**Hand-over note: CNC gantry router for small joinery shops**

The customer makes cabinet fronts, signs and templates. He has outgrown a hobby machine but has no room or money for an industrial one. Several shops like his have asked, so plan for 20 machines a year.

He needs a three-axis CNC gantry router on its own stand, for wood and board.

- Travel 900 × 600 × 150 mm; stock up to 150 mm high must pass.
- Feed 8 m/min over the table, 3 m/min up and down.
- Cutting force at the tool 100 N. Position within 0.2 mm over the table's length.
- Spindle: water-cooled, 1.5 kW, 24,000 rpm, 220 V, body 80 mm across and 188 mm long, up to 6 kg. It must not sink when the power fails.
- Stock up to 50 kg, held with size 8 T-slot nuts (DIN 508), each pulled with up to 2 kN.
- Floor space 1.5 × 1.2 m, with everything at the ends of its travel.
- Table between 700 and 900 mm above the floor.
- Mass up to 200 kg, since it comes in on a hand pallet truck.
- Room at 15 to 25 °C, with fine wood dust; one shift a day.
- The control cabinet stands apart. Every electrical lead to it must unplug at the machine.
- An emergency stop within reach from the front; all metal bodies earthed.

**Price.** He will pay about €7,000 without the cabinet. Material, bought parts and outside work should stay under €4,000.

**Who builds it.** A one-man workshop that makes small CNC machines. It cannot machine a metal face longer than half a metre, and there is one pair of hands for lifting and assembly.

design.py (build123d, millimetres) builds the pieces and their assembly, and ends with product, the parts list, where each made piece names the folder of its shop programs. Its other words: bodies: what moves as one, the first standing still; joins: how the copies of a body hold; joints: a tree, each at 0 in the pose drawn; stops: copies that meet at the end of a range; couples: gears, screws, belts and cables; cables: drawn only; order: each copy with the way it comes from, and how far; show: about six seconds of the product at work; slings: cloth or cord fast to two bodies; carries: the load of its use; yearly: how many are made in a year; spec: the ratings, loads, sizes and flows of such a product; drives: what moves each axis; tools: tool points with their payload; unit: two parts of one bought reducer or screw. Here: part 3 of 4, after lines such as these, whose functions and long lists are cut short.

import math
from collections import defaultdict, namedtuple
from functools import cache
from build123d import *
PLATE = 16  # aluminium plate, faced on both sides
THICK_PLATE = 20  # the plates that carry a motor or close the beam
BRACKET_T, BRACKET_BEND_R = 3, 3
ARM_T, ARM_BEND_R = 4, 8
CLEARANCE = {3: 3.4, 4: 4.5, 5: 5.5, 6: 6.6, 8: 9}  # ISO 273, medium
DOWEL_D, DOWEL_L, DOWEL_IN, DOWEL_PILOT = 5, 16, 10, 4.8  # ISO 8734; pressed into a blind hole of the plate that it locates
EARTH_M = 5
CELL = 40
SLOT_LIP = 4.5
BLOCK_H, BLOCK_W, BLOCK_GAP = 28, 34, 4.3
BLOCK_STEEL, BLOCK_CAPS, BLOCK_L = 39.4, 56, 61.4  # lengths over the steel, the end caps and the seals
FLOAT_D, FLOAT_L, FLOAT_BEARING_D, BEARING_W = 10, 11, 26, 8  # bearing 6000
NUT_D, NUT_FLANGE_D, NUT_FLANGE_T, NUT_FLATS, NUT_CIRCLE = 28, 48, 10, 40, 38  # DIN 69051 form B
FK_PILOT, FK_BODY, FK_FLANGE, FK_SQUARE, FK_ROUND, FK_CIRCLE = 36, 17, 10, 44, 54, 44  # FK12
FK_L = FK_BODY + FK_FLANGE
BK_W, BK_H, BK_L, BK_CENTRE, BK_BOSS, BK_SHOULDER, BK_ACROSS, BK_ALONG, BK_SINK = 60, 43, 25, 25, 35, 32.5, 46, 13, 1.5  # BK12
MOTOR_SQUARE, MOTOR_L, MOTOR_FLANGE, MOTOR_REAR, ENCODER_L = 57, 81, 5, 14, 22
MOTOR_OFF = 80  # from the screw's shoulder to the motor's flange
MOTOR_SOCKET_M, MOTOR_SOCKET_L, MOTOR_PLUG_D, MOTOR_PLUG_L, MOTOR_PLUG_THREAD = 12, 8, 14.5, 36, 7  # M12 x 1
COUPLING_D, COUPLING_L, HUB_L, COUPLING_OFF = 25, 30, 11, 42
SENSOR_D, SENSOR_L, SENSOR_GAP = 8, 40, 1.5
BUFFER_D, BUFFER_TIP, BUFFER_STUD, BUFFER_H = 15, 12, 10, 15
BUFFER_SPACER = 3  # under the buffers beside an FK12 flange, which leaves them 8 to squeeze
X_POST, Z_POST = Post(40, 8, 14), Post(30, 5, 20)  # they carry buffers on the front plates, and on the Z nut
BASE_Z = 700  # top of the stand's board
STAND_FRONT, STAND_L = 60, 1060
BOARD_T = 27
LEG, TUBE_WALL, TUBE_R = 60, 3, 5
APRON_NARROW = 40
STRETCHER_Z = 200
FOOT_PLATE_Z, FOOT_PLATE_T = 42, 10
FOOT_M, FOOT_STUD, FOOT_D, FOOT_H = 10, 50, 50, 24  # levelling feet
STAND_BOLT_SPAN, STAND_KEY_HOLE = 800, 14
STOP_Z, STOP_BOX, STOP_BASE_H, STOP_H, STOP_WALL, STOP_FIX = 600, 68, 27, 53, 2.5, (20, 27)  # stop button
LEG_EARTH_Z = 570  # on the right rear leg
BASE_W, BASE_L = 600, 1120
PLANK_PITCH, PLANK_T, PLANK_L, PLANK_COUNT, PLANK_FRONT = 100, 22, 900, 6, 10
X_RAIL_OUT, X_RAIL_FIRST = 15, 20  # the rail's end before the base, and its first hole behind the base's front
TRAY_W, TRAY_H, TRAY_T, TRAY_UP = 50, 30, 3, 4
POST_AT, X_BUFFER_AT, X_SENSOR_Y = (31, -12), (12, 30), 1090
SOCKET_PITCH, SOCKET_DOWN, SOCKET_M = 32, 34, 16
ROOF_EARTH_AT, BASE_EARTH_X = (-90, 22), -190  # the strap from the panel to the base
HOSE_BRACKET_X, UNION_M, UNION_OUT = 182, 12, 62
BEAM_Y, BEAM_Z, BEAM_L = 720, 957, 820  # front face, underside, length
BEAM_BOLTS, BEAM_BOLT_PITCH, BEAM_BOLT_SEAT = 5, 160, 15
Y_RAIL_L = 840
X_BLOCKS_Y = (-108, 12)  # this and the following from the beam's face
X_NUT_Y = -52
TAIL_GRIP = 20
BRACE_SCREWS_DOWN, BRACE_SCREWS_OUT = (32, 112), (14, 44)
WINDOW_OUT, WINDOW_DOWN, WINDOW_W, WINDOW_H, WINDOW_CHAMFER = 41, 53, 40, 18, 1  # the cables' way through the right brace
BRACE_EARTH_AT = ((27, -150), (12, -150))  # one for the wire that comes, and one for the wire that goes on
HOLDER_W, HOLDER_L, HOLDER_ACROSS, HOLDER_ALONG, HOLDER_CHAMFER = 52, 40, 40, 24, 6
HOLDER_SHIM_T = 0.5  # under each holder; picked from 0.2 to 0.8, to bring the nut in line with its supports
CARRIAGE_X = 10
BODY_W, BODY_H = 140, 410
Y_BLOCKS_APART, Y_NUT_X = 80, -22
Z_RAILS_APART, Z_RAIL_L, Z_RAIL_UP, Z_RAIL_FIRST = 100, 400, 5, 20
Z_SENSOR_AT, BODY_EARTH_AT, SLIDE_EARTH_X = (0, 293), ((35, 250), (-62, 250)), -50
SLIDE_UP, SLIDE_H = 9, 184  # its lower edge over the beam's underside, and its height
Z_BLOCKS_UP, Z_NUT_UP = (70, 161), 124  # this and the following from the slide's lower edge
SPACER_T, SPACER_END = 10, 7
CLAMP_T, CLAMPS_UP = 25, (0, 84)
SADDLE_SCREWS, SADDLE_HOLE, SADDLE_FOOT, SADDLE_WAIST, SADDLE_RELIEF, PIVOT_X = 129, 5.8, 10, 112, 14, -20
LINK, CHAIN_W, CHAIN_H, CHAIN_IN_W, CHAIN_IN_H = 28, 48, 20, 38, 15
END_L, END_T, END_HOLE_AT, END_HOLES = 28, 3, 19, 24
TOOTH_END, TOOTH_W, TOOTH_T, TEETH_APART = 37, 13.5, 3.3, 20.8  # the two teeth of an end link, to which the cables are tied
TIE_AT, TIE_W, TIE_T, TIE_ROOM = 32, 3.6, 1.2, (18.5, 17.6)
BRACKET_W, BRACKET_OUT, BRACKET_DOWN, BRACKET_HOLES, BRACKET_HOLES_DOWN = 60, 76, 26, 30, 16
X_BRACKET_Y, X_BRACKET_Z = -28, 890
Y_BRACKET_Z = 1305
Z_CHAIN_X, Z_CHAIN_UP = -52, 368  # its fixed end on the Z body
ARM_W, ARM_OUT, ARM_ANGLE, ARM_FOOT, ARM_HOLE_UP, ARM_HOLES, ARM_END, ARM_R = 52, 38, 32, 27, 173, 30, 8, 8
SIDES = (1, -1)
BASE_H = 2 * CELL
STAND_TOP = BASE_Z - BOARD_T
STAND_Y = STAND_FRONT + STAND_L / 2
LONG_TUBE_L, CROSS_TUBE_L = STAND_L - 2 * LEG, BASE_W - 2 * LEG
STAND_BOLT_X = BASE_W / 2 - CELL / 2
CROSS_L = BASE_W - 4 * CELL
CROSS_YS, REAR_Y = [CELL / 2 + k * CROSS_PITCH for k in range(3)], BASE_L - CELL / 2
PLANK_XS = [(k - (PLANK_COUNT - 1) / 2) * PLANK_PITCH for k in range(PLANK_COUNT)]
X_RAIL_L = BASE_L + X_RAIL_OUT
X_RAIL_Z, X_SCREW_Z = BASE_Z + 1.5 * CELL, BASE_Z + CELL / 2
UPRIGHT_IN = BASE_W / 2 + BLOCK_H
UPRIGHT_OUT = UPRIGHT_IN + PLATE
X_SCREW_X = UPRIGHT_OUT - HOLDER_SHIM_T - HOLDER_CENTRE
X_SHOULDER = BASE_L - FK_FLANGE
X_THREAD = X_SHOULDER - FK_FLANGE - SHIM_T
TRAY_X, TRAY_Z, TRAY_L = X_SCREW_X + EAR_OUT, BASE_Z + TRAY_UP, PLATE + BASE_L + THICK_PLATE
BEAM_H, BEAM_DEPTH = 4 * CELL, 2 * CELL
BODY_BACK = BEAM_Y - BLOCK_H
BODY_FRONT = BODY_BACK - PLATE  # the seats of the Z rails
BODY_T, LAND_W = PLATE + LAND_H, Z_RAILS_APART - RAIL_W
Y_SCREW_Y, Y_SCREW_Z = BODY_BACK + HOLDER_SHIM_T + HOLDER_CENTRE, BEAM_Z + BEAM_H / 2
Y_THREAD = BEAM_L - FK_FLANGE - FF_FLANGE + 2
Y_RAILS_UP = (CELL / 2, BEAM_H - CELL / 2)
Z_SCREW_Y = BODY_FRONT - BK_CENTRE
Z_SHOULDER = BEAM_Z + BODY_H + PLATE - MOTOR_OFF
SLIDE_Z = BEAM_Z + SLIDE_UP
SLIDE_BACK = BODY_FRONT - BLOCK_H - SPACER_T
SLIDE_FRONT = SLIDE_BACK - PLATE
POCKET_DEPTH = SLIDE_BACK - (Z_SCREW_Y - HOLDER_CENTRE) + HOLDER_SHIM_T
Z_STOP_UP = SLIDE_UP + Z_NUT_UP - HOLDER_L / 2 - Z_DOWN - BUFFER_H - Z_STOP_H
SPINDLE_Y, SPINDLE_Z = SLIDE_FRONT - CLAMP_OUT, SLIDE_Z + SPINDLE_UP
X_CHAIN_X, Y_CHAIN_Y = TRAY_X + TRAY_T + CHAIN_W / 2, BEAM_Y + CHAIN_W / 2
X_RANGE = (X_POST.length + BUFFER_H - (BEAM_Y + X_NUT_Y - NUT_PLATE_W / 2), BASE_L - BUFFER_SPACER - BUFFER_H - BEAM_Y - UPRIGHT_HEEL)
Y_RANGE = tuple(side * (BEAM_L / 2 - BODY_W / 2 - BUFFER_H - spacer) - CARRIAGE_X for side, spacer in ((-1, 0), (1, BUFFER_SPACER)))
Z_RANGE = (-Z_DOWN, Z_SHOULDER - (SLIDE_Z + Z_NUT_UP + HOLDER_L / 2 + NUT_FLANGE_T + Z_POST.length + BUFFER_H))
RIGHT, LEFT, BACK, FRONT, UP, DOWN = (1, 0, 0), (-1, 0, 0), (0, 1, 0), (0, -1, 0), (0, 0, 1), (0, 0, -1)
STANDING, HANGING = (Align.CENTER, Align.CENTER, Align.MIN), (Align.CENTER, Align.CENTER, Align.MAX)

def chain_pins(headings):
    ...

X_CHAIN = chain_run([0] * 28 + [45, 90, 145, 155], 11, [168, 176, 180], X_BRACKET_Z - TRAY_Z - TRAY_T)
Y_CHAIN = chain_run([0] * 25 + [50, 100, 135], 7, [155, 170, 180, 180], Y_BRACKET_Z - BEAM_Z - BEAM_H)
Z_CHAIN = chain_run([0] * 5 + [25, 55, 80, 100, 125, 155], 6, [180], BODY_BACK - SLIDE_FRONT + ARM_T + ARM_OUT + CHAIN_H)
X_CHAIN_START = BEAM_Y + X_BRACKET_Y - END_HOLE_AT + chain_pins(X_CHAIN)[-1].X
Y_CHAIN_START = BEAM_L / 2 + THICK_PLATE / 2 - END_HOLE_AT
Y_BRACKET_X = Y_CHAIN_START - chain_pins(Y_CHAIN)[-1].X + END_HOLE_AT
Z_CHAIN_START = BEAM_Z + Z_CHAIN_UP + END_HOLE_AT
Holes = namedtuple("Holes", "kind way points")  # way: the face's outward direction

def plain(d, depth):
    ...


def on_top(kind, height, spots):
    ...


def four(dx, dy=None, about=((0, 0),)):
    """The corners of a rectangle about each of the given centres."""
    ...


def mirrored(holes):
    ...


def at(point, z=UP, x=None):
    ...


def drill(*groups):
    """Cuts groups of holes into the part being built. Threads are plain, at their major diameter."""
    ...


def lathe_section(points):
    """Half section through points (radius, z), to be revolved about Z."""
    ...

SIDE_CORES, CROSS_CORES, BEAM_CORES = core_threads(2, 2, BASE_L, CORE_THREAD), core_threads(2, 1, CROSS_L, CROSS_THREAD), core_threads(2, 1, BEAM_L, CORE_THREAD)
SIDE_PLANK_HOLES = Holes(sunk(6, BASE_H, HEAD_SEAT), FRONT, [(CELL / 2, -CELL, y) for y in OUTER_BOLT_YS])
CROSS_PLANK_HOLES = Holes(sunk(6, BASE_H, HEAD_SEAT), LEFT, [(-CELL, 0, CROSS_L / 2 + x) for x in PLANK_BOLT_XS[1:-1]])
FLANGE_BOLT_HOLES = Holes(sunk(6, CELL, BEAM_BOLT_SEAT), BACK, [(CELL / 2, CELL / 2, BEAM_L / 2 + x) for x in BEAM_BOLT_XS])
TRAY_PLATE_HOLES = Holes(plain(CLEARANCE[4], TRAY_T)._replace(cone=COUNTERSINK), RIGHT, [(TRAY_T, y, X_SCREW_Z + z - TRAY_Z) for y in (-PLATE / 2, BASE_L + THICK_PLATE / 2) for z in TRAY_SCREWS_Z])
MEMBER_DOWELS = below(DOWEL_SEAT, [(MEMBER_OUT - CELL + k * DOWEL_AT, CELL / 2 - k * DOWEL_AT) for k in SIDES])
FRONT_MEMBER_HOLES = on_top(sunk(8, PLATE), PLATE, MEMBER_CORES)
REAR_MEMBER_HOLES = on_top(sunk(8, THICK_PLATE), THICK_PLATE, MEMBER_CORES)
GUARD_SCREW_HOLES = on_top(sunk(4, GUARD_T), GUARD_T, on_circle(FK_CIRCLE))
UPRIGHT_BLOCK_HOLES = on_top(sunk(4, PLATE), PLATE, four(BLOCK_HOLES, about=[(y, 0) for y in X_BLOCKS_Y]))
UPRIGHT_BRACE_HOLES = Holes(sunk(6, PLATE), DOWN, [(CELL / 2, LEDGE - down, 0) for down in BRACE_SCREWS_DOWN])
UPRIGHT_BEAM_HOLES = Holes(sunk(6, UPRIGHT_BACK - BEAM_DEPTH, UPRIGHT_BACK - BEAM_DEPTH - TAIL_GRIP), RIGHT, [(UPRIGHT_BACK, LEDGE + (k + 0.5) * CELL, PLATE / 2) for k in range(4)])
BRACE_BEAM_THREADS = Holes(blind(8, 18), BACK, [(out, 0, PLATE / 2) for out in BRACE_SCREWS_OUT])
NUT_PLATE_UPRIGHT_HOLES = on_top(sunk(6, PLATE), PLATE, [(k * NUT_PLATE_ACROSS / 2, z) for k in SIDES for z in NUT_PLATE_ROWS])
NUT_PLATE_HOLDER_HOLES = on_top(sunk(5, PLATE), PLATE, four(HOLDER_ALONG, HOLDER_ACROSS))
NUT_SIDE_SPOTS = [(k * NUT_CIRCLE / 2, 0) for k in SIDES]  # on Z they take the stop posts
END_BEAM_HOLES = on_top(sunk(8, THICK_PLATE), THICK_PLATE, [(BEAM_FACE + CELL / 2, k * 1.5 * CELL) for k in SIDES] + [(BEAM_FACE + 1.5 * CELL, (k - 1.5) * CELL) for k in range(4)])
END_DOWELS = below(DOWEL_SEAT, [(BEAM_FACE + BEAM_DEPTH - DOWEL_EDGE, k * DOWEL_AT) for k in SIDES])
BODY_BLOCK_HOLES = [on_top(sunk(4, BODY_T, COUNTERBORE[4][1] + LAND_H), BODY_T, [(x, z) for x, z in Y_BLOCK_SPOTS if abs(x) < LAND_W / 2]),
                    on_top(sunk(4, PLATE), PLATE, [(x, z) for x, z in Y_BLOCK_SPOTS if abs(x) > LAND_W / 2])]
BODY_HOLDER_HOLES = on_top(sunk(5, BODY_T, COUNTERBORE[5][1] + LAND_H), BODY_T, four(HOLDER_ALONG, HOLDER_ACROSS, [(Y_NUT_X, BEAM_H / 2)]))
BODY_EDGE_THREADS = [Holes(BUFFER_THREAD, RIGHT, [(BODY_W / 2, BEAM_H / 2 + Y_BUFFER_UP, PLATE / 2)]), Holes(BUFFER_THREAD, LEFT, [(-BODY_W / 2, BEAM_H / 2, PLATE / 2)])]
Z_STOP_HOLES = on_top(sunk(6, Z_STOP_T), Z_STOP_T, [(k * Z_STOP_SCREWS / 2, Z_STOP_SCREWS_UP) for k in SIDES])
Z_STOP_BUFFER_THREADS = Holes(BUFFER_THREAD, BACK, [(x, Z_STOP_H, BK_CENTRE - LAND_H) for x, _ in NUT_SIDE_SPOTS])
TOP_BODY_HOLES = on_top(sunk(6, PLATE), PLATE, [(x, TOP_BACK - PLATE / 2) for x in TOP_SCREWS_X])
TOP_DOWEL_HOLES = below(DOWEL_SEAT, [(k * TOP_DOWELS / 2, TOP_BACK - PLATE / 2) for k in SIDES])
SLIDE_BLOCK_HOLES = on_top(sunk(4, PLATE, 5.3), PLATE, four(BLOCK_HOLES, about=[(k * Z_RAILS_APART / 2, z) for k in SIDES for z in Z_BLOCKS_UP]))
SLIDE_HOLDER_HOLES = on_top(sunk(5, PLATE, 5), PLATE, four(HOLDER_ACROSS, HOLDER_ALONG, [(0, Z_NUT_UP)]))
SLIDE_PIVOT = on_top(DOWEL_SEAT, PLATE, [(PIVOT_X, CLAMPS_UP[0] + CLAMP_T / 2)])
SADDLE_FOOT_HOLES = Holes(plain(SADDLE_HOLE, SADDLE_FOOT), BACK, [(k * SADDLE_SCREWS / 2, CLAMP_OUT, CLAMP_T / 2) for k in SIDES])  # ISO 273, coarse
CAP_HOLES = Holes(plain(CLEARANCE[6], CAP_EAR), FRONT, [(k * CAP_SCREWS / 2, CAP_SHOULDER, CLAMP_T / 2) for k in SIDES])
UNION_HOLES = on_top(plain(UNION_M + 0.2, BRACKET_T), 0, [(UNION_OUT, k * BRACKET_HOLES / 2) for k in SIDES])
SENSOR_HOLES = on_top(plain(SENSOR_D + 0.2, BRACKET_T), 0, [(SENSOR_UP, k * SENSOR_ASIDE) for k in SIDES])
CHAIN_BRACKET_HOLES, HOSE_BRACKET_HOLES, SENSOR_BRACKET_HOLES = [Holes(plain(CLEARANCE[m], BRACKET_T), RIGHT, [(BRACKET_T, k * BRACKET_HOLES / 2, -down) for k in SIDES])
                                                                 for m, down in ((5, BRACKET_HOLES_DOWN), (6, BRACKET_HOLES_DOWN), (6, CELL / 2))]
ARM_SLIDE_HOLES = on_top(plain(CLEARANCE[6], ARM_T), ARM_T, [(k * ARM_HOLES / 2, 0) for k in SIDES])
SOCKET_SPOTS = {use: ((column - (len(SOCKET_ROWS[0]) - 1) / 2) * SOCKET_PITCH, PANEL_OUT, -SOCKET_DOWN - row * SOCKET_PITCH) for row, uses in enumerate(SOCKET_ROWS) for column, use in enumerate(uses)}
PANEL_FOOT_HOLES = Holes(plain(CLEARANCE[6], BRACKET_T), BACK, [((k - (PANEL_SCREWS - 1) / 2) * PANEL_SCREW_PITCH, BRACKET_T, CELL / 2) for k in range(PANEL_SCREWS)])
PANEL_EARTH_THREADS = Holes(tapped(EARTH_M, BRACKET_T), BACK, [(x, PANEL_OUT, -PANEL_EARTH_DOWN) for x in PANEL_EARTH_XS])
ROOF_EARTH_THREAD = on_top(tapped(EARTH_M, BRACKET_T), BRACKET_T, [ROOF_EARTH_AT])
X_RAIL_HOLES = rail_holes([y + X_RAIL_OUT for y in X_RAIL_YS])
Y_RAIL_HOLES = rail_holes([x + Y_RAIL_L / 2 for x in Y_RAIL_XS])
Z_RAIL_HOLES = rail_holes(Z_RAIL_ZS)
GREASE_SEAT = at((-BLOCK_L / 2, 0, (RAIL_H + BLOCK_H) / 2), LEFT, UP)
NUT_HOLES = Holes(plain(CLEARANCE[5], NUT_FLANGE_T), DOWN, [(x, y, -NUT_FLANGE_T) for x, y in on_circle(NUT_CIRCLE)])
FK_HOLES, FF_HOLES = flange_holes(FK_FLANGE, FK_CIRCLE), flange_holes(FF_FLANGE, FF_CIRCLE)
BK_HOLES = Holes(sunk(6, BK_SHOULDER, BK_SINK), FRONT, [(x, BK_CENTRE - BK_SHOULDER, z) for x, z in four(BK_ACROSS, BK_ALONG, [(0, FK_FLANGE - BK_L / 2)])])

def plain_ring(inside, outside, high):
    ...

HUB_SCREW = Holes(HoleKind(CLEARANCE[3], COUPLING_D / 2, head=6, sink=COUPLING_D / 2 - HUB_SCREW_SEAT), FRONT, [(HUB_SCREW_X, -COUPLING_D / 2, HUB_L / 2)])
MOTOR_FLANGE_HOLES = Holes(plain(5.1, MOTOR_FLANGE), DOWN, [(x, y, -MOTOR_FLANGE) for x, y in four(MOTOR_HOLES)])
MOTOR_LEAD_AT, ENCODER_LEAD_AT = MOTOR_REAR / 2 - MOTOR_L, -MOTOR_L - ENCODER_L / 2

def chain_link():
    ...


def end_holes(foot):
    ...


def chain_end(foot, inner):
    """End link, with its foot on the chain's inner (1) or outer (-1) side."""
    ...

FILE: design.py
def make_cable_tie():
    """Closed round a tooth, which lies toward +y, and the cables on it."""
    high, wide = TIE_ROOM
    with BuildPart() as tie:
        with BuildSketch(Plane.YZ):
            with Locations((CHAIN_H / 2 - END_T - high / 2, 0)):
                RectangleRounded(high + 2 * TIE_T, wide + 2 * TIE_T, 2 + TIE_T)
                RectangleRounded(high, wide, 2, mode=Mode.SUBTRACT)
        extrude(amount=TIE_W / 2, both=True)
        with Locations((0, CHAIN_H / 2 - END_T - high, 0)):  # its ratchet head
            Box(6.2, 4.6, 6.4, align=(Align.CENTER, Align.MAX, Align.CENTER))
    return tie.part


def chain_ends(headings):
    return Rot(0, 180, 0), Pos(chain_pins(headings)[-1]) * Rot(0, 0, headings[-1])


def make_chain(headings, fixed_foot):
    first, last = chain_ends(headings)
    links = [Pos(pin) * Rot(0, 0, heading) * chain_link().solid() for pin, heading in zip(chain_pins(headings), headings)]
    return Compound([first * chain_end(fixed_foot, False).solid(), *links, last * chain_end(1, True).solid()])


# ================================================================ bought: sockets, stop button and fittings
SOCKET_REAR, SOCKET_FLATS, SOCKET_THREAD, SOCKET_NUT_H, SOCKET_FRONT, SOCKET_BORE, SOCKET_PINS_D = 40, 19, 9, 3, 19, 10.2, 5.5  # M12 x 1, IEC 61076-2
# Each kind of socket with its pins and its rating; a plug fits no other kind
SOCKET_KINDS = {"spindle": (4, "S-coded, 3 poles and leading earth, 630 V, 12 A"), "motor": (6, "M-coded, 6 poles, 630 V, 8 A"), "encoder": (8, "A-coded, 8 poles, 30 V, 2 A"),
                "sensor": (3, "A-coded, 3 poles, 250 V, 4 A"), "stop": (4, "B-coded, 4 poles, 60 V, 4 A")}
UNION_HALF, UNION_FLATS = 16, 14
GLAND_M, GLAND_THREAD, GLAND_L, GLAND_FLATS, GLAND_BORE, GLAND_UP, GLAND_NUT_H = 20, 9, 24, 24, 6, 15, 6
LUG_D, LUG_T, LUG_L, LUG_BARREL, LUG_BARREL_L = 8.5, 1.7, 16, 4.8, 7
WASHER_BORE, WASHER_D, WASHER_T, WASHER_TEETH = 5.3, 10, 0.6, 11  # DIN 6798 A
CLIP_SQUARE, CLIP_T, CLIP_BORE, CLIP_OUT, CLIP_PITCH, CLIP_UP = 16, 1.5, 6.2, 5, 350, 16
STOP_RISE, STOP_HEAD_D, STOP_HEAD_H, STOP_COLLAR_D, STOP_COLLAR_H = 39, 40, 19, 29.5, 11
STOP_FIX_HOLES = on_top(plain(CLEARANCE[4], STOP_WALL), STOP_WALL, [(k * STOP_FIX[0], k * STOP_FIX[1]) for k in SIDES])


@cache
def make_socket(pins):
    """Its flange lies behind the panel, on z = 0. The lead enters by a gland that seals it, grips it and takes its screen."""
    r, thread, front, floor = SOCKET_FLATS / 2, SOCKET_M / 2, MOTOR_SOCKET_M / 2, SOCKET_THREAD + 1
    with BuildPart() as socket:
        revolve(lathe_section([(0, -SOCKET_REAR), (r - 3, -SOCKET_REAR), (r - 1, 3 - SOCKET_REAR), (r - 1, 0), (thread, 0), (thread, SOCKET_THREAD), (front, SOCKET_THREAD),
                               (front, SOCKET_FRONT), (SOCKET_BORE / 2, SOCKET_FRONT), (SOCKET_BORE / 2, floor), (0, floor)]), Axis.Z)
        with BuildSketch(Plane.XY.offset(-4), Plane.XY.offset(4 - SOCKET_REAR)):  # the flange, and the gland's nut
            RegularPolygon(r, 6, major_radius=False)
        extrude(amount=4)
        with BuildSketch(Plane.XY.offset(floor)):
            with PolarLocations(SOCKET_PINS_D / 2, pins, start_angle=90 + 180 / pins):
                Circle(0.5)
            with Locations((0, SOCKET_BORE / 2)):  # the key
                Rectangle(1.4, 1.6)
        extrude(amount=SOCKET_FRONT - floor - 2)
    return socket.part


@cache
def make_union():
    with BuildPart() as union:
        Cylinder(UNION_M / 2, 2 * UNION_HALF)
        with BuildSketch():
            RegularPolygon(UNION_FLATS / 2, 6, major_radius=False)
        extrude(amount=5)
        Cylinder(3, 2 * UNION_HALF, mode=Mode.SUBTRACT)
    return union.part


def make_stop_base():
    with BuildPart() as base:
        with BuildSketch():
            RectangleRounded(STOP_BOX, STOP_BOX, 5)
        extrude(amount=STOP_BASE_H)
        with BuildSketch(Plane.XY.offset(STOP_WALL)):
            RectangleRounded(STOP_BOX - 2 * STOP_WALL, STOP_BOX - 2 * STOP_WALL, 3.75)
        extrude(amount=STOP_BASE_H, mode=Mode.SUBTRACT)
        drill(STOP_FIX_HOLES, Holes(plain(GLAND_M + 0.2, STOP_WALL), FRONT, [(0, -STOP_BOX / 2, GLAND_UP)]))
    return base.part


def make_stop_lid():
    with BuildPart() as lid:
        with BuildSketch(Plane.XY.offset(STOP_BASE_H)):
            RectangleRounded(STOP_BOX, STOP_BOX, 5)
        extrude(amount=STOP_H - STOP_BASE_H)
        fillet(lid.edges().group_by(Axis.Z)[-1], 2)
        with BuildSketch(Plane.XY.offset(STOP_BASE_H)):
            RectangleRounded(STOP_BOX - 2 * STOP_WALL, STOP_BOX - 2 * STOP_WALL, 3.75)
        extrude(amount=STOP_H - STOP_BASE_H - STOP_WALL, mode=Mode.SUBTRACT)
        with Locations((0, 0, STOP_H)):
            Cylinder(STOP_COLLAR_D / 2, STOP_COLLAR_H, align=STANDING)
            Cylinder(9, 2 * STOP_COLLAR_H, mode=Mode.SUBTRACT)
            with GridLocations(STOP_BOX - 13, STOP_BOX - 13, 2, 2):  # sunk lid screws
                Cylinder(3, 3, mode=Mode.SUBTRACT)
    return lid.part


def make_stop_head():
    with BuildPart() as head:
        with Locations((0, 0, STOP_H + STOP_RISE)):
            Cylinder(STOP_HEAD_D / 2, STOP_HEAD_H, align=HANGING)
            fillet(head.edges().group_by(Axis.Z)[-1], STOP_HEAD_H / 2)
            Cylinder(9, STOP_RISE + STOP_WALL, align=HANGING)
        with Locations((0, 0, STOP_H - STOP_WALL)):  # the contact block
            Box(30, 36, 30, align=HANGING)
    return head.part


def make_gland():
    with BuildPart() as gland:
        revolve(lathe_section([(GLAND_BORE / 2, -GLAND_THREAD), (GLAND_M / 2, -GLAND_THREAD), (GLAND_M / 2, GLAND_L - 5), (GLAND_M / 2 - 4, GLAND_L), (GLAND_BORE / 2, GLAND_L)]), Axis.Z)
        with BuildSketch():
            RegularPolygon(GLAND_FLATS / 2, 6, major_radius=False)
            Circle(GLAND_BORE / 2, mode=Mode.SUBTRACT)
        extrude(amount=5)
    return gland.part


def make_lock_washer():
    with BuildPart() as washer:
        add(plain_ring(WASHER_BORE, WASHER_D, WASHER_T))
        with PolarLocations(WASHER_D / 2, WASHER_TEETH):
            Box(WASHER_D / 4, WASHER_T, WASHER_T, align=STANDING, mode=Mode.SUBTRACT)
    return washer.part


def make_earth_lug():
    with BuildPart() as lug:
        with BuildSketch():
            Circle(LUG_D / 2)
            Rectangle(LUG_L, 0.75 * LUG_BARREL, align=(Align.MIN, Align.CENTER))
            Circle(WASHER_BORE / 2, mode=Mode.SUBTRACT)
        extrude(amount=LUG_T)
        with Locations(at((LUG_L, 0, LUG_BARREL / 2), RIGHT)):
            Cylinder(LUG_BARREL / 2, LUG_BARREL_L, align=HANGING)
    return lug.part


def make_cable_clip():
    with BuildPart() as clip:
        Box(CLIP_SQUARE, CLIP_SQUARE, CLIP_T, align=STANDING)
        with BuildSketch(Plane.YZ):
            with Locations((0, CLIP_OUT)):
                Circle(CLIP_BORE / 2 + CLIP_T)
                Circle(CLIP_BORE / 2, mode=Mode.SUBTRACT)
                Rectangle(0.7 * CLIP_BORE, CLIP_BORE, align=(Align.CENTER, Align.MIN), mode=Mode.SUBTRACT)
        extrude(amount=CLIP_SQUARE / 4, both=True)
    return clip.part


# ================================================================ where each copy goes, in the order of assembly
PLACES, BODIES, JOINS, STOPS, SCREW_SIZES = defaultdict(list), defaultdict(list, frame=[]), [], [], {}
FLIP = Rot(180, 0, 0)


def fit(piece, body, *places):
    """Notes copies of a piece on a body, and gives their names."""
    first = len(PLACES[piece])
    PLACES[piece] += places
    names = [f"{piece}-{first + k + 1}" for k in range(len(places))]
    BODIES[body] += names
    return names


def put(copies, way=UP, travel=100, path=None):
    """A step of assembly: straight in from `way`, or along a path that is listed from the seat outward."""
    return {"put": copies, "path": path} if path else {"put": copies, "from": [round(v, 6) for v in way], "travel": travel}


def group(name, steps, *way, path=None):
    """Builds something aside, then puts it on."""
    return [{"group": name, "steps": steps}, put(["@" + name], *way, path=path)]


def axis_of(place):
    return place.z_axis.direction


def seats(place, *groups):
    """Where the screws' heads bear in the holes of a placed piece."""
    return [place * at(Vector(point) - Vector(holes.way) * holes.kind.sink, holes.way) for holes in groups for point in holes.points]


def screws(m, length, body, places, head="Screw", path=None):
    piece = f"{head} M{m}x{length}"
    SCREW_SIZES[piece] = {"Screw": "ISO4762", "Button screw": "ISO7380", "Countersunk screw": "ISO10642"}[head] + f" M{m}x{length}"
    return put(fit(piece, body, *places), axis_of(places[0]), length + 2, path)


def slot_nuts(m, body, heads, grip, along, travel):
    """Nuts in the slot under screws that clamp `grip`, slid in from the profile's end."""
    return put(fit(f"Slot nut M{m}", body, *[at(p.position - axis_of(p) * (grip + SLOT_LIP), axis_of(p), along) for p in heads]), along, travel)


def dowels(body, plate, place, holes):
    """Pressed into a plate before it goes on."""
    mouths = seats(place, holes)
    pins = fit("Dowel", body, *[mouth * Pos(0, 0, -DOWEL_IN) for mouth in mouths])
    JOINS.extend([pin, f"{plate}-1", "press"] for pin in pins)
    return put(pins, axis_of(mouths[0]), DOWEL_L)


def handed(side, holes):
    return holes if side > 0 else mirrored(holes)


HAND = {1: "right", -1: "left"}


def stand():
    """Welded tube frame, levelling feet and board."""
    corners = four(BASE_W - LEG, STAND_L - LEG, [(0, STAND_Y)])
    legs = {(x > 0, y > STAND_Y): fit("Leg" if x < 0 else "Stop leg" if y < STAND_Y else "Earth leg", "frame", Pos(x, y, FOOT_PLATE_Z + FOOT_PLATE_T) * Rot(0, 0, 180 * (y > STAND_Y)))[0] for x, y in corners}
    steps = [put(list(legs.values()))]
    for (x, y), leg in zip(corners, legs.values()):
        plate = fit("Foot plate", "frame", Pos(x, y, FOOT_PLATE_Z))
        steps.append(put(plate, DOWN, 20))
        JOINS.append([plate[0], leg, "weld"])  # MAG, as all of the stand
    for rear, y in enumerate(STAND_Y + k * (STAND_L - LEG) / 2 for k in (-1, 1)):
        tubes = fit("Cross tube", "frame", *[at((-CROSS_TUBE_L / 2, y, z), RIGHT, BACK) for z in (STAND_TOP - APRON_NARROW / 2, STRETCHER_Z)])
        steps.append(put(tubes, BACK if rear else FRONT))
        JOINS.extend([tube, legs[right, rear], "weld"] for tube in tubes for right in (0, 1))
    for side in SIDES:
        tubes = fit("Long apron", "frame", at((side * STAND_BOLT_X, STAND_FRONT + LEG, STAND_TOP - LEG / 2), BACK, LEFT))
        tubes += fit("Stretcher", "frame", at((side * (BASE_W - LEG) / 2, STAND_FRONT + LEG, STRETCHER_Z), BACK, LEFT))
        steps.append(put(tubes, (side, 0, 0)))
        JOINS.extend([tube, legs[side > 0, rear], "weld"] for tube in tubes for rear in (0, 1))
    for k, (x, y) in enumerate(corners):
        foot = [put(fit("Foot stud", "frame", Pos(x, y, FOOT_H)) + fit("Foot base", "frame", Pos(x, y, FOOT_H))), put(fit("Nut M10", "frame", Pos(x, y, FOOT_PLATE_Z) * FLIP), UP, FOOT_STUD)]
        steps += group(f"foot {k + 1}", foot, DOWN, FOOT_STUD)
    return steps + [put(fit("Board", "frame", at((0, STAND_Y, STAND_TOP), UP, BACK)))]


def base():
    """The cross members slide in between the side members, their screws' heads in the slots."""
    steps, bolts = [], []
    for side in SIDES:
        place = at((side * (BASE_W / 2 - CELL), 0, BASE_Z + CELL), BACK, LEFT)
        steps.append(put(fit(f"Side member {HAND[side]}", "frame", place)))
        bolts += seats(place, handed(side, SIDE_PLANK_HOLES))
    for k, y in enumerate([REAR_Y] + CROSS_YS[::-1]):
        place = at((-CROSS_L / 2, y, BASE_Z + CELL), RIGHT, UP)
        if y == REAR_Y:  # its slots are closed once it is in, so their nuts go in first
            cross = [put(fit("Rear member", "frame", place)), slot_nuts(6, "frame", REAR_SPOTS, 0, RIGHT, CROSS_L)]
        else:
            cross = [put(fit("Cross member", "frame", place))]
            bolts += seats(place, CROSS_PLANK_HOLES)
        cross += [screws(8, 20, "frame", [p * Pos(0, 0, SLOT_LIP) for p in seats(place, end)], "Button screw") for end in CROSS_CORES]
        steps += group(f"cross member {k + 1}", cross, FRONT, y + CELL)
    heads = [at((x, y, STAND_TOP - TUBE_WALL), DOWN) for x, y in four(2 * STAND_BOLT_X, STAND_BOLT_SPAN, [(0, STAND_Y)])]
    steps.append(slot_nuts(6, "frame", heads, TUBE_WALL + BOARD_T, FRONT, BASE_L))
    steps = group("base", steps, UP, 100) + [screws(6, 40, "frame", heads, path=[(0, 0, -120), (-500, 0, 0)])]
    for x in PLANK_XS:
        place = at((x, PLANK_FRONT, BASE_Z + BASE_H), BACK, LEFT) if x > 0 else at((x, PLANK_FRONT + PLANK_L, BASE_Z + BASE_H), FRONT, RIGHT)
        steps.append(put(fit("Plank" if abs(x) < CROSS_L / 2 else "Outer plank", "frame", place)))
    return steps + [screws(6, 80, "frame", bolts, path=[(0, 0, -250), (-700, 0, 0)])]


def guide(axis, body, carries, place, holes, blocks, length):
    """A rail with its screws and plugs; its blocks then run on from the end. On Y and Z their grease nipples point away from each other;
    the rear X block's nipple lies behind the upright, and is angled upward."""
    rail, normal = fit(f"{axis} rail", body, place), axis_of(place)
    plugs = fit("Rail plug", body, *[place * Pos(point) for point in holes.points])
    JOINS.extend([plug, rail[0], "press"] for plug in plugs)
    steps = [put(rail, normal, 40), screws(4, 20, body, seats(place, holes)), put(plugs, normal, 10)]
    for x in sorted(blocks, reverse=True):
        seat_of_block = place * Pos(x, 0, 0) * Rot(0, 0, 180 * (axis != "X" and x == max(blocks)))
        block = [name for part in ("block", "block caps", "block seals") for name in fit(f"{axis} {part}", carries, seat_of_block)]
        nipple = seat_of_block * GREASE_SEAT
        block += fit("X angled nipple", carries, at(nipple.position, FRONT, UP)) if axis == "X" and x == max(blocks) else fit(f"{axis} grease nipple", carries, nipple)
        steps.append(put(block, -place.x_axis.direction, length + BLOCK_L))
    return steps


def ball_screw(axis, rotor, carries, place, nut_at):
    """A screw with its nut, and the holder on the nut."""
    nut = place * Pos(0, 0, nut_at)
    return [put(fit(f"{axis} ball screw", rotor, place) + fit(f"{axis} ball nut", carries, nut)), put(fit("Nut holder", carries, nut), axis_of(place), BASE_L),
            screws(5, 20, carries, seats(nut, NUT_HOLES))]


def fixed_support(kind, body, rotor, place, way):
    return put(fit(f"{kind} housing", body, place) + fit(f"{kind} outer rings", body, place) + fit(f"{kind} inner rings", rotor, place), way, 70)


def flanged_support(body, rotor, place, screw_length=16):
    return [fixed_support("FK12", body, rotor, place, axis_of(place)), screws(4, screw_length, body, seats(place, FK_HOLES))]


def holder_shim(body, place):
    return put(fit("Holder shim", body, place), axis_of(place))


def locknut(rotor, place):
    return put(fit("Locknut", rotor, place), axis_of(place), 40)


def motor(name, body, rotor, place, mounted=True):
    """Coupling, mount and motor on the drive end of the screw at `place`. The Z motor has no mount, but a brake."""
    out, face, kind = -axis_of(place), place * Pos(0, 0, -MOTOR_OFF), "Motor" if mounted else "Z motor"
    middle = place * Pos(0, 0, -COUPLING_OFF - COUPLING_L / 2) * Rot(0, 0, 0 if mounted else 180)
    hubs = [middle * turn * Pos(0, 0, -COUPLING_L / 2) for turn in (FLIP, Location())]
    screw_hub, motor_hub = fit("Coupling screw hub", rotor, hubs[0]), fit("Coupling motor hub", rotor, hubs[1])
    shaft = fit(f"{kind} rotor", rotor, face)
    JOINS.extend([[screw_hub[0], name, "clamp"], [motor_hub[0], shaft[0], "clamp"]])
    steps = [put(screw_hub, out, 60), screws(3, 10, rotor, seats(hubs[0], HUB_SCREW)), put(fit("Coupling spider", rotor, hubs[1] * Pos(0, 0, HUB_L)), out, 60)]
    if mounted:
        steps.append(put(fit("Motor mount", body, face), out, 70))
    case = [copy for part in ["caps", "stator", "encoder"] + ["brake"] * (not mounted) for copy in fit(f"{kind} {part}", body, face)]
    unit = [put(case + shaft), put(motor_hub, -out, 30), screws(3, 10, rotor, seats(hubs[1], HUB_SCREW))]
    steps += group(f"motor of {rotor}", unit, out, 60) + [screws(5, 70 if mounted else 16, body, seats(face, MOTOR_FLANGE_HOLES))]
    for piece, z in (("Motor plug", MOTOR_LEAD_AT), ("Encoder plug", ENCODER_LEAD_AT)):
        plug = face * at((0, MOTOR_SQUARE / 2 + MOTOR_SOCKET_L - MOTOR_PLUG_THREAD, z), BACK)
        steps.append(put(fit(piece, body, plug), axis_of(plug), 20))
    return steps


def sensor_bracket(name, body, place, along):
    """A home sensor between two nuts, on a bracket at the edge of a profile. Its slot nuts come from `along`."""
    hole = max(seats(place, SENSOR_HOLES), key=lambda p: p.position.dot(Vector(along)))
    ahead, heads = axis_of(place), seats(place, SENSOR_BRACKET_HOLES)
    sensor = [put(fit("Sensor bracket", body, place)), put(fit("Home sensor", body, hole * Pos(0, 0, BLOCK_H - SENSOR_GAP) * FLIP), ahead, SENSOR_L),
              put(fit("Sensor nut", body, hole), ahead, SENSOR_L), put(fit("Sensor nut", body, hole * Pos(0, 0, -BRACKET_T) * FLIP), -ahead, SENSOR_L)]
    return [slot_nuts(6, body, heads, BRACKET_T, along, 100), *group(name, sensor, ahead, 100), screws(6, 14, body, heads, "Button screw")]


def buffer(body, place, joint, end, meets):
    copy = fit("Buffer", body, place)
    STOPS.append({"joint": joint, "at": end, "between": [copy[0], meets]})
    return put(copy, axis_of(place), BUFFER_STUD + 2)


def spaced_buffer(body, place, *stop):
    return [put(fit("Buffer spacer", body, place), axis_of(place), BUFFER_STUD), buffer(body, place * Pos(0, 0, BUFFER_SPACER), *stop)]


def earth_screw(body, place, lug=True):
    """A screw and a lug on a toothed washer; the lug's barrel points along the x axis of `place`."""
    stack = [put(fit(piece, body, place * Pos(0, 0, z)), axis_of(place), 10) for piece, z in [("Lock washer", 0)] + [("Earth lug", WASHER_T)] * lug]
    return stack + [screws(EARTH_M, 10, body, [place * Pos(0, 0, WASHER_T + LUG_T * lug)], "Button screw")]


X_SCREWS = {side: at((side * X_SCREW_X, X_SHOULDER, X_SCREW_Z), FRONT, (0, 0, side)) for side in SIDES}
Y_SCREW = at((BEAM_L / 2 - FK_FLANGE, Y_SCREW_Y, Y_SCREW_Z), LEFT, UP)
Z_SCREW = at((CARRIAGE_X, Z_SCREW_Y, Z_SHOULDER), DOWN, LEFT)
SUPPORT, FK_LOCKNUT, BK_LOCKNUT = Pos(0, 0, -FK_FLANGE), Pos(0, 0, -FK_L) * FLIP, Pos(0, 0, -BK_L) * FLIP
UPRIGHTS = {side: at((side * UPRIGHT_IN, BEAM_Y, X_RAIL_Z), (side, 0, 0), (0, side, 0)) for side in SIDES}

def x_axis(side):
    """One side of the long axis: rail, screw between its two fixed supports, motor, upright and nut plate.
    On every axis the holder's screws are tightened last, with the nut run up to its support."""
    hand, out, screw, count = HAND[side], (side, 0, 0), X_SCREWS[side], 1 if side > 0 else 2
    rotor = f"x screw {hand}"
    front, rear = at((side * X_SCREW_X, 0, X_SCREW_Z), FRONT, RIGHT), at((side * X_SCREW_X, BASE_L, X_SCREW_Z), BACK, LEFT)
    steps = [put(fit("X nut strip", "frame", at((side * (BASE_W / 2 - SLOT_LIP), BASE_L / 2, X_RAIL_Z), out, BACK)), FRONT, BASE_L)]
    *rail, front_block = guide("X", "frame", "gantry", at((side * BASE_W / 2, -X_RAIL_OUT, X_RAIL_Z), out, BACK), X_RAIL_HOLES, [BEAM_Y + y + X_RAIL_OUT for y in X_BLOCKS_Y], X_RAIL_L)
    plate = [put(fit(f"Rear plate {hand}", "frame", rear)), dowels("frame", f"Rear plate {hand}", rear, handed(-side, MEMBER_DOWELS)), *flanged_support("frame", rotor, screw * SUPPORT)]
    plate += spaced_buffer("frame", at((side * (X_SCREW_X + X_BUFFER_AT[0]), BASE_L, X_SCREW_Z + X_BUFFER_AT[1]), FRONT), "x", X_RANGE[1], f"Upright {hand}-1")
    steps += sensor_bracket(f"x sensor {hand}", "frame", at((side * BASE_W / 2, X_SENSOR_Y, BASE_Z + BASE_H), out, UP), BACK)
    steps += rail + group(f"rear plate {hand}", plate, BACK, 60) + [screws(8, 25, "frame", seats(rear, handed(-side, REAR_MEMBER_HOLES)))]
    steps += group(rotor, ball_screw("X", rotor, "gantry", screw, X_SHOULDER - BEAM_Y - X_NUT_Y - HOLDER_L / 2), path=[(0, -70, 0), (side * 100, 0, 0)])
    steps += [front_block, put(fit("Shim ring", rotor, screw * Pos(0, 0, X_THREAD)), FRONT, 50)]
    post, guard = at((side * (X_SCREW_X + POST_AT[0]), 0, X_SCREW_Z + POST_AT[1]), BACK, UP), front * Pos(0, 0, PLATE)
    plate = [put(fit(f"Front plate {hand}", "frame", front)), dowels("frame", f"Front plate {hand}", front, handed(side, MEMBER_DOWELS)), put(fit("X stop post", "frame", post), BACK, 20),
             buffer("frame", post * Pos(0, 0, X_POST.length), "x", X_RANGE[0], f"Nut plate-{count}"), *flanged_support("frame", rotor, front * FLIP, 14)]
    steps += group(f"front plate {hand}", plate, FRONT, 100) + [screws(8, 20, "frame", seats(front, handed(side, FRONT_MEMBER_HOLES)))]
    steps += [locknut(rotor, screw * FK_LOCKNUT), put(fit("Round locknut", rotor, front * Pos(0, 0, FK_BODY)), FRONT, 40)]
    steps += [put(fit("Nut guard", "frame", guard), FRONT), screws(4, 12, "frame", seats(guard, GUARD_SCREW_HOLES))]
    steps += motor(f"X ball screw-{count}", "frame", rotor, screw)
    steps += [put(fit(f"Upright {hand}", "gantry", UPRIGHTS[side]), out), screws(4, 16, "gantry", seats(UPRIGHTS[side], handed(side, UPRIGHT_BLOCK_HOLES)))]
    plate = at((side * UPRIGHT_OUT, BEAM_Y + X_NUT_Y, X_SCREW_Z), out, (0, side, 0))
    steps.append(holder_shim("gantry", plate * Pos(0, 0, -HOLDER_SHIM_T) * Rot(0, 0, 90)))
    return steps + [put(fit("Nut plate", "gantry", plate), out), screws(6, 20, "gantry", seats(plate, NUT_PLATE_UPRIGHT_HOLES)), screws(5, 20, "gantry", seats(plate, NUT_PLATE_HOLDER_HOLES))]


def beam():
    """Three profiles bolted into a U, with the braces, set on the uprights."""
    middle = BEAM_Y + CELL
    flanges = at((-BEAM_L / 2, middle, BEAM_Z + BEAM_H - CELL / 2), RIGHT, BACK), at((BEAM_L / 2, middle, BEAM_Z + CELL / 2), LEFT, BACK)
    steps = [put(fit("Beam web", "gantry", at((-BEAM_L / 2, middle + CELL / 2, Y_SCREW_Z), RIGHT, UP)))]
    for flange, way in zip(flanges, (UP, DOWN)):
        heads = seats(flange, FLANGE_BOLT_HOLES)
        steps += [slot_nuts(6, "gantry", heads, CELL - BEAM_BOLT_SEAT, RIGHT, BEAM_L), put(fit("Beam flange", "gantry", flange), way), screws(6, 35, "gantry", heads)]
    tails = [p for side in SIDES for p in seats(UPRIGHTS[side], handed(side, UPRIGHT_BEAM_HOLES))]
    steps.append(slot_nuts(6, "gantry", tails, TAIL_GRIP, RIGHT, BEAM_L))
    for side, piece in zip(SIDES, ("Cable brace", "Brace")):
        place = at((side * UPRIGHT_OUT, BEAM_Y + CELL / 2 + side * PLATE / 2, BEAM_Z), (0, -side, 0), (side, 0, 0))
        brace = [put(fit(piece, "gantry", place)), screws(8, 20, "gantry", [p * Pos(0, 0, SLOT_LIP) for p in seats(place, BRACE_BEAM_THREADS)], "Button screw")]
        steps += group(f"brace {HAND[side]}", brace, (side, 0, 0), 100)
    steps = group("beam", steps, UP, 400) + [screws(6, 30, "gantry", tails)]
    return steps + [screws(6, 25, "gantry", seats(UPRIGHTS[side], handed(side, UPRIGHT_BRACE_HOLES)), path=[(-side * 50, 0, 0), (0, -800, 0)]) for side in SIDES]


def y_axis():
    steps = []
    for z in (BEAM_Z + up for up in Y_RAILS_UP):
        steps.append(put(fit("Y nut strip", "gantry", at((0, BEAM_Y + SLOT_LIP, z), FRONT, RIGHT)), RIGHT, BEAM_L))
        steps += guide("Y", "gantry", "carriage", at((Y_RAIL_L / 2, BEAM_Y, z), FRONT, LEFT), Y_RAIL_HOLES, [Y_RAIL_L / 2 - CARRIAGE_X + k * Y_BLOCKS_APART / 2 for k in SIDES], Y_RAIL_L)
    drive, idle = [at((side * BEAM_L / 2, Y_SCREW_Y, Y_SCREW_Z), (side, 0, 0), (0, side, 0)) for side in SIDES]
    sensor_x = UPRIGHT_OUT + sum(BRACE_SCREWS_OUT) / 2  # a key reaches its screws through the upper flange's key holes
    steps += sensor_bracket("y sensor", "gantry", at((sensor_x, BEAM_Y, BEAM_Z + CELL), FRONT, UP), RIGHT)
    plate = [put(fit("Drive end plate", "gantry", drive)), dowels("gantry", "Drive end plate", drive, END_DOWELS), *flanged_support("gantry", "y screw", Y_SCREW * SUPPORT)]
    steps += group("drive end plate", plate, RIGHT, 60) + [screws(8, 25, "gantry", seats(drive, END_BEAM_HOLES))]
    steps += group("y screw", ball_screw("Y", "y screw", "carriage", Y_SCREW, BEAM_L / 2 - FK_FLANGE - CARRIAGE_X - Y_NUT_X - HOLDER_L / 2), path=[(-70, 0, 0), (0, -100, 0)])
    plate = [put(fit("Idle end plate", "gantry", idle)), dowels("gantry", "Idle end plate", idle, mirrored(END_DOWELS)),
             put(fit("FF12 housing", "gantry", idle * FLIP), RIGHT, 30), screws(4, 12, "gantry", seats(idle * FLIP, FF_HOLES))]
    steps += group("idle end plate", plate, LEFT, 60) + [screws(8, 25, "gantry", seats(idle, mirrored(END_BEAM_HOLES)))]
    end = Y_SCREW * Pos(0, 0, Y_THREAD)
    steps += [put(fit("Floating outer ring", "gantry", end) + fit("Floating inner ring", "y screw", end), LEFT, 40), put(fit("Circlip", "y screw", end * Pos(0, 0, BEARING_W)), LEFT, 30)]
    return steps + [locknut("y screw", Y_SCREW * FK_LOCKNUT)] + motor("Y ball screw-1", "gantry", "y screw", Y_SCREW)


def z_axis():
    body, slide = at((CARRIAGE_X, BODY_BACK, BEAM_Z), FRONT, RIGHT), at((CARRIAGE_X, SLIDE_BACK, SLIDE_Z), FRONT, RIGHT)
    steps = [holder_shim("carriage", body * Pos(Y_NUT_X, BEAM_H / 2, -HOLDER_SHIM_T) * Rot(0, 0, 90)), put(fit("Z body", "carriage", body), FRONT),
             screws(4, 16, "carriage", seats(body, *BODY_BLOCK_HOLES)), screws(5, 20, "carriage", seats(body, BODY_HOLDER_HOLES))]
    right, left = seats(body, *BODY_EDGE_THREADS)
    steps += spaced_buffer("carriage", right, "y", Y_RANGE[1], "Drive end plate-1") + [buffer("carriage", left, "y", Y_RANGE[0], "Idle end plate-1")]
    for side in SIDES:
        top = Z_RAIL_UP + Z_RAIL_L
        steps += guide("Z", "carriage", "slide", at((CARRIAGE_X + side * Z_RAILS_APART / 2, BODY_FRONT, BEAM_Z + top), FRONT, DOWN), Z_RAIL_HOLES, [top - SLIDE_UP - z for z in Z_BLOCKS_UP], Z_RAIL_L)
    stop = body * Pos(0, Z_STOP_UP, BODY_T)
    steps += [put(fit("Z stop block", "carriage", stop), FRONT), screws(6, 40, "carriage", seats(stop, Z_STOP_HOLES))]
    steps += [buffer("carriage", place, "z", Z_RANGE[0], "Nut holder-4") for place in seats(stop, Z_STOP_BUFFER_THREADS)]
    x, z = CARRIAGE_X + Z_SENSOR_AT[0], BEAM_Z + Z_SENSOR_AT[1]  # the nut's flange passes it
    steps += [put(fit("Home sensor", "carriage", at((x, Z_SCREW_Y + NUT_FLATS / 2 + SENSOR_GAP, z), BACK)), BACK, 60), put(fit("Sensor nut", "carriage", at((x, BODY_BACK, z), BACK, RIGHT)), BACK, 40)]
    nut_at = Z_SHOULDER - SLIDE_Z - Z_NUT_UP - HOLDER_L / 2
    screw = ball_screw("Z", "z screw", "slide", Z_SCREW, nut_at)
    for post in (Z_SCREW * Pos(x, y, nut_at - NUT_FLANGE_T) * FLIP for x, y in NUT_SIDE_SPOTS):
        screw += [put(fit("Z stop post", "slide", post * Rot(0, 0, 90)), UP, 25), buffer("slide", post * Pos(0, 0, Z_POST.length), "z", Z_RANGE[1], "BK12 housing-1")]
    screw += [fixed_support("BK12", "carriage", "z screw", Z_SCREW * SUPPORT, UP), locknut("z screw", Z_SCREW * BK_LOCKNUT)]
    steps += group("z screw", screw, FRONT, 100) + [screws(6, 45, "carriage", seats(Z_SCREW * SUPPORT, BK_HOLES))]
    top = Pos(CARRIAGE_X, Z_SCREW_Y, BEAM_Z + BODY_H)
    steps += group("top plate", [put(fit("Top plate", "carriage", top)), dowels("carriage", "Top plate", top, TOP_DOWEL_HOLES)], UP, 100)
    steps += [screws(6, 25, "carriage", seats(top, TOP_BODY_HOLES))] + motor("Z ball screw-1", "carriage", "z screw", Z_SCREW, mounted=False)
    steps.append(put(fit("Slide spacer", "slide", *[slide * Pos(k * Z_RAILS_APART / 2, 0, -SPACER_T) for k in SIDES]), FRONT))
    steps.append(holder_shim("slide", slide * Pos(0, Z_NUT_UP, POCKET_DEPTH - HOLDER_SHIM_T)))
    steps += group("slide plate", [put(fit("Slide plate", "slide", slide)), dowels("slide", "Slide plate", slide, SLIDE_PIVOT)], FRONT, 100)
    return steps + [screws(4, 25, "slide", seats(slide, SLIDE_BLOCK_HOLES)), screws(5, 12, "slide", seats(slide, SLIDE_HOLDER_HOLES))]


SPINDLE = Pos(CARRIAGE_X, SPINDLE_Y, SPINDLE_Z)


def spindle():
    """The spindle is clamped in its saddles on the bench, which lines up their bores; then it goes on the slide's dowel and is trammed."""
    clamps = [Pos(CARRIAGE_X, SPINDLE_Y, SLIDE_Z + up) for up in CLAMPS_UP]
    saddles, caps = fit("Clamp saddle", "slide", *clamps), fit("Clamp cap", "slide", *clamps)
    JOINS.extend([[cap, "Spindle body-1", "clamp"] for cap in caps] + [["Collet-1", "Cutter-1", "clamp"]])
    chuck = [put(fit("Collet nut", "spindle", SPINDLE)), put(fit("Collet", "spindle", SPINDLE), UP, 25)]
    head = [put(saddles), put(fit("Spindle body", "slide", SPINDLE) + fit("Spindle caps", "slide", SPINDLE) + fit("Spindle shaft", "spindle", SPINDLE), FRONT),
            put(caps, FRONT), screws(6, 35, "slide", [p for clamp in clamps for p in seats(clamp, CAP_HOLES)])]
    feet = [p * Pos(0, 0, -SADDLE_FOOT) * FLIP for clamp in clamps for p in seats(clamp, SADDLE_FOOT_HOLES)]
    head += [*group("collet in its nut", chuck, DOWN, 30), put(fit("Cutter", "spindle", SPINDLE), DOWN, 25)]
    return [*group("spindle in its clamps", head, FRONT, 100), screws(5, 20, "slide", feet)]


CHAINS = {"X": at((X_CHAIN_X, X_CHAIN_START, TRAY_Z + TRAY_T + CHAIN_H / 2), LEFT, FRONT),
          "Y": at((Y_CHAIN_START, Y_CHAIN_Y, BEAM_Z + BEAM_H + CHAIN_H / 2), BACK, LEFT),
          "Z": at((CARRIAGE_X + Z_CHAIN_X, BODY_BACK + CHAIN_H / 2, Z_CHAIN_START), RIGHT, UP)}


def chain(axis, headings, fixed_foot, bodies, way, under):
    """A drag chain, screwed down at both ends; `under` gives the sheet that takes nuts at each end."""
    steps = [put(fit(f"{axis} chain", bodies[0], CHAINS[axis]), way, 150)]
    for end, foot, body, sheet in zip(chain_ends(headings), (fixed_foot, 1), bodies, under):
        heads = seats(CHAINS[axis] * end, end_holes(foot))
        steps.append(screws(4, {0: 10, 3: 12, 4: 14}[sheet], body, heads, "Button screw", [tuple(axis_of(heads[0]) * CHAIN_H * 1.5), tuple(Vector(way) * 500)]))
        if sheet:
            steps.append(put(fit("Lock nut M4", body, *[p * Pos(0, 0, -END_T - sheet) * FLIP for p in heads]), -axis_of(heads[0]), 8))
    return steps


def ties(axis, headings, fixed_foot, bodies):
    """At both ends of a chain, one tie holds the power leads and the earth wire, and one the signal leads and the hoses."""
    return [{"put": fit("Cable tie", body, *[CHAINS[axis] * end * Pos(TIE_AT, 0, way * k * TEETH_APART / 2) * Rot(90 - 90 * foot, 0, 0) for k in SIDES]), "in_place": "tied"}
            for end, foot, body, way in zip(chain_ends(headings), (fixed_foot, 1), bodies, (-1, 1))]


X_RUN, Y_RUN, Z_RUN = ("X", X_CHAIN, -1, ("frame", "gantry")), ("Y", Y_CHAIN, -1, ("gantry", "carriage")), ("Z", Z_CHAIN, 1, ("carriage", "slide"))


def chains():
    tray = Pos(TRAY_X, 0, TRAY_Z)
    steps = [put(fit("Chain tray", "frame", tray), RIGHT), screws(4, 12, "frame", seats(tray, TRAY_PLATE_HOLES), "Countersunk screw")]
    for body, place in (("gantry", Pos(UPRIGHT_OUT, BEAM_Y + X_BRACKET_Y, X_BRACKET_Z)), ("carriage", at((Y_BRACKET_X, BODY_BACK, Y_BRACKET_Z), UP, BACK))):
        steps += [put(fit("Chain bracket", body, place), place.x_axis.direction), screws(5, 12, body, seats(place, CHAIN_BRACKET_HOLES), "Button screw")]
    arm = at((CARRIAGE_X, SLIDE_FRONT, SLIDE_Z + ARM_HOLE_UP), FRONT, RIGHT)
    steps += [put(fit("Chain arm", "slide", arm), FRONT, 15), screws(6, 12, "slide", seats(arm, ARM_SLIDE_HOLES), "Button screw")]
    steps += chain(*X_RUN, RIGHT, (TRAY_T, BRACKET_T)) + chain(*Z_RUN, LEFT, (0, ARM_T)) + chain(*Y_RUN, BACK, (0, BRACKET_T))
    return steps + ties(*X_RUN) + ties(*Y_RUN) + ties(*Z_RUN)


PANEL = Pos(0, BASE_L, BASE_Z)
HOSE_BRACKET = at((HOSE_BRACKET_X, BASE_L, X_RAIL_Z + BRACKET_HOLES_DOWN), UP, BACK)
STOP = at(((BASE_W - LEG) / 2, STAND_FRONT, STOP_Z), FRONT, RIGHT)
SOCKET_PLACES = {use: PANEL * at(spot, BACK, RIGHT) * Pos(0, 0, -BRACKET_T) for use, spot in SOCKET_SPOTS.items()}
PANEL_HEADS, HOSE_HEADS = seats(PANEL, PANEL_FOOT_HOLES), seats(HOSE_BRACKET, HOSE_BRACKET_HOLES)
REAR_SPOTS = [p * Pos(0, 0, -BRACKET_T) for p in PANEL_HEADS + HOSE_HEADS]
SUPPLY_EARTH, STAND_FEED, GANTRY_FEED = [PANEL * at(point, BACK, DOWN) for point in PANEL_EARTH_THREADS.points]
BRACE_EARTHS = [at((UPRIGHT_OUT + x, BEAM_Y + (CELL + PLATE) / 2, BEAM_Z + z), BACK, UP) for x, z in BRACE_EARTH_AT]
BODY_EARTHS = [at((CARRIAGE_X + x, BODY_BACK, BEAM_Z + z), BACK, UP) for x, z in BODY_EARTH_AT]
# Each earth wire's two ends: the body, and the place of its screw
EARTH_WIRES = {"base": (("frame", PANEL * at(ROOF_EARTH_THREAD.points[0], UP, LEFT)), ("frame", at((BASE_EARTH_X, BASE_L, BASE_Z + CELL), BACK, RIGHT))),
               "stand": (("frame", STAND_FEED), ("frame", at(((BASE_W - LEG) / 2, STAND_FRONT + STAND_L, LEG_EARTH_Z), BACK, LEFT))),
               "gantry": (("frame", GANTRY_FEED), ("gantry", BRACE_EARTHS[0])),
               "carriage": (("gantry", BRACE_EARTHS[1]), ("carriage", BODY_EARTHS[0])),
               "slide": (("carriage", BODY_EARTHS[1]), ("slide", at((CARRIAGE_X + SLIDE_EARTH_X, SLIDE_BACK - PLATE / 2, SLIDE_Z + SLIDE_H), UP, LEFT)))}
UNIONS = seats(HOSE_BRACKET, UNION_HOLES)
GLAND = STOP * at((0, -STOP_BOX / 2, GLAND_UP), FRONT)
CLIPS = [at((STAND_BOLT_X - APRON_NARROW / 2, STAND_Y + k * CLIP_PITCH, STAND_TOP - LEG + CLIP_UP), LEFT, BACK) for k in (-1, 0, 1)]


def connections():
    sockets = [copy for use, place in SOCKET_PLACES.items() for copy in fit(f"{use.split()[-1].capitalize()} socket", "frame", place)]
    nuts = fit("Socket nut", "frame", *[place * Pos(0, 0, BRACKET_T) for place in SOCKET_PLACES.values()])
    steps = group("socket panel", [put(fit("Socket panel", "frame", PANEL)), put(sockets, FRONT, 150), put(nuts, BACK, 20)], BACK, 100)
    steps.append(screws(6, 14, "frame", PANEL_HEADS, "Button screw"))
    steps += [put(fit("Hose bracket", "frame", HOSE_BRACKET), BACK), screws(6, 14, "frame", HOSE_HEADS, "Button screw")]
    steps += [put(fit("Hose union", "frame", *UNIONS), UP, 25), put(fit("Union nut", "frame", *[p * Pos(0, 0, -BRACKET_T) * FLIP for p in UNIONS]), DOWN, 25)]
    steps += earth_screw("frame", SUPPLY_EARTH, lug=False) + [step for ends in EARTH_WIRES.values() for end in ends for step in earth_screw(*end)]
    heads = seats(STOP, STOP_FIX_HOLES)
    rivet_nuts = fit("Rivet nut", "frame", *[p * Pos(0, 0, -STOP_WALL) for p in heads])
    JOINS.extend([nut, "Stop leg-1", "crimp"] for nut in rivet_nuts)
    steps += [put(rivet_nuts, FRONT, 20), put(fit("Stop base", "frame", STOP), FRONT), screws(4, 12, "frame", heads, "Button screw")]
    steps += [put(fit("Gland", "frame", GLAND), DOWN, 20), put(fit("Gland nut", "frame", STOP * at((0, STOP_WALL - STOP_BOX / 2, GLAND_UP), BACK, RIGHT)), path=[(0, 0, 10), (0, -60, 0)])]
    steps += [put(fit("Stop lid", "frame", STOP) + fit("Stop head", "frame", STOP), FRONT)]
    clips = fit("Cable clip", "frame", *CLIPS)
    JOINS.extend([clip, "Long apron-1", "glue"] for clip in clips)
    return steps + [put(clips, path=[(-20, 0, 0), (0, 0, -60), (200, 0, 0)])]


ORDER = stand() + base() + x_axis(1) + x_axis(-1) + beam() + y_axis() + z_axis() + spindle() + chains() + connections()

# ================================================================ leads and hoses
DIAMETERS = {"spindle": 8, "z motor": 8, "motor": 7, "encoder": 6, "sensor": 3.5, "stop": 6, "water": 6, "earth": 4.2}
# Each strand's place in the chains: across, and toward the inner side. The separator parts the power leads from the rest
IN_CHAIN = {"spindle": (-14.6, -3.3), "z motor": (-5.4, -3.3), "y motor": (-10, 2.8), "earth": (-16.3, 3.6), "water in": (4.4, -3.3), "water out": (4.4, 3.3),
            "z sensor": (9.8, -3.3), "y sensor": (9.8, 3.3), "z encoder": (15.3, -3.3), "y encoder": (15.3, 3.3)}
LOOM_R, LOOM_WIDE_R = 32, 45  # the loom's bends over the flat and over the edge
OVER_TEETH = 4  # the loom's rise from the chain's middle, at its ends
LANE_FIRST, LANE_PITCH = 22, 8.5  # under the panel's roof: from the sockets to the nearest lead, and from lead to lead
TRAY_END, LOOM_Z = BASE_L + THICK_PLATE, TRAY_Z + TRAY_T + CHAIN_H / 2 + OVER_TEETH
LOOM_X, LOOM_Y, LOOM_TOP = UPRIGHT_OUT + WINDOW_OUT, BEAM_Y + BEAM_DEPTH + 24, BEAM_Z + BEAM_H + CHAIN_H / 2 + OVER_TEETH


def loom(body, *stations):
    """Places along a loom from (point, heading, the way across it)."""
    return [(body, at(point, across, way)) for point, way, across in stations]


def in_chain(axis, headings, fixed_foot, bodies):
    """Places along a drag chain: over the teeth of its ends, and in each link that turns."""
    first, last = [[end * Pos(x, -foot * OVER_TEETH * (x > 0), 0) for x in (0, END_L - 2, TOOTH_END - 2)] for end, foot in zip(chain_ends(headings), (fixed_foot, 1))]
    turns = [0] + [k for k in range(1, len(headings) - 1) if not headings[k - 1] == headings[k] == headings[k + 1]] + [len(headings) - 1]
    links = [(bodies[k > len(headings) - 6], Pos(chain_pins(headings)[k]) * Rot(0, 0, headings[k]) * Pos(LINK / 2, 0, 0)) for k in turns]
    return [(body, CHAINS[axis] * place) for body, place in [(bodies[0], p * Rot(0, 180, 0)) for p in reversed(first)] + links + [(bodies[1], p) for p in last]]


UNDER_Y, UNDER_Z, WINDOW_Z, BRANCH_Y = TRAY_END + LOOM_R, LOOM_Z - LOOM_R - LOOM_WIDE_R, BEAM_Z - WINDOW_DOWN, LOOM_Y + 22
TO_GANTRY = (loom("frame", ((X_CHAIN_X - 2.5 * LOOM_WIDE_R, UNDER_Y, UNDER_Z), RIGHT, UP), ((X_CHAIN_X - LOOM_WIDE_R, UNDER_Y, UNDER_Z), RIGHT, UP),
                  ((X_CHAIN_X, UNDER_Y, LOOM_Z - LOOM_R), UP, LEFT), ((X_CHAIN_X, TRAY_END, LOOM_Z), FRONT, LEFT))
             + in_chain("X", X_CHAIN, -1, ("frame", "gantry"))
             + loom("gantry", ((LOOM_X, BEAM_Y + CELL / 2, WINDOW_Z), BACK, LEFT)))
BEHIND_BRACE = loom("gantry", ((LOOM_X, LOOM_Y - LOOM_R, WINDOW_Z), BACK, LEFT))
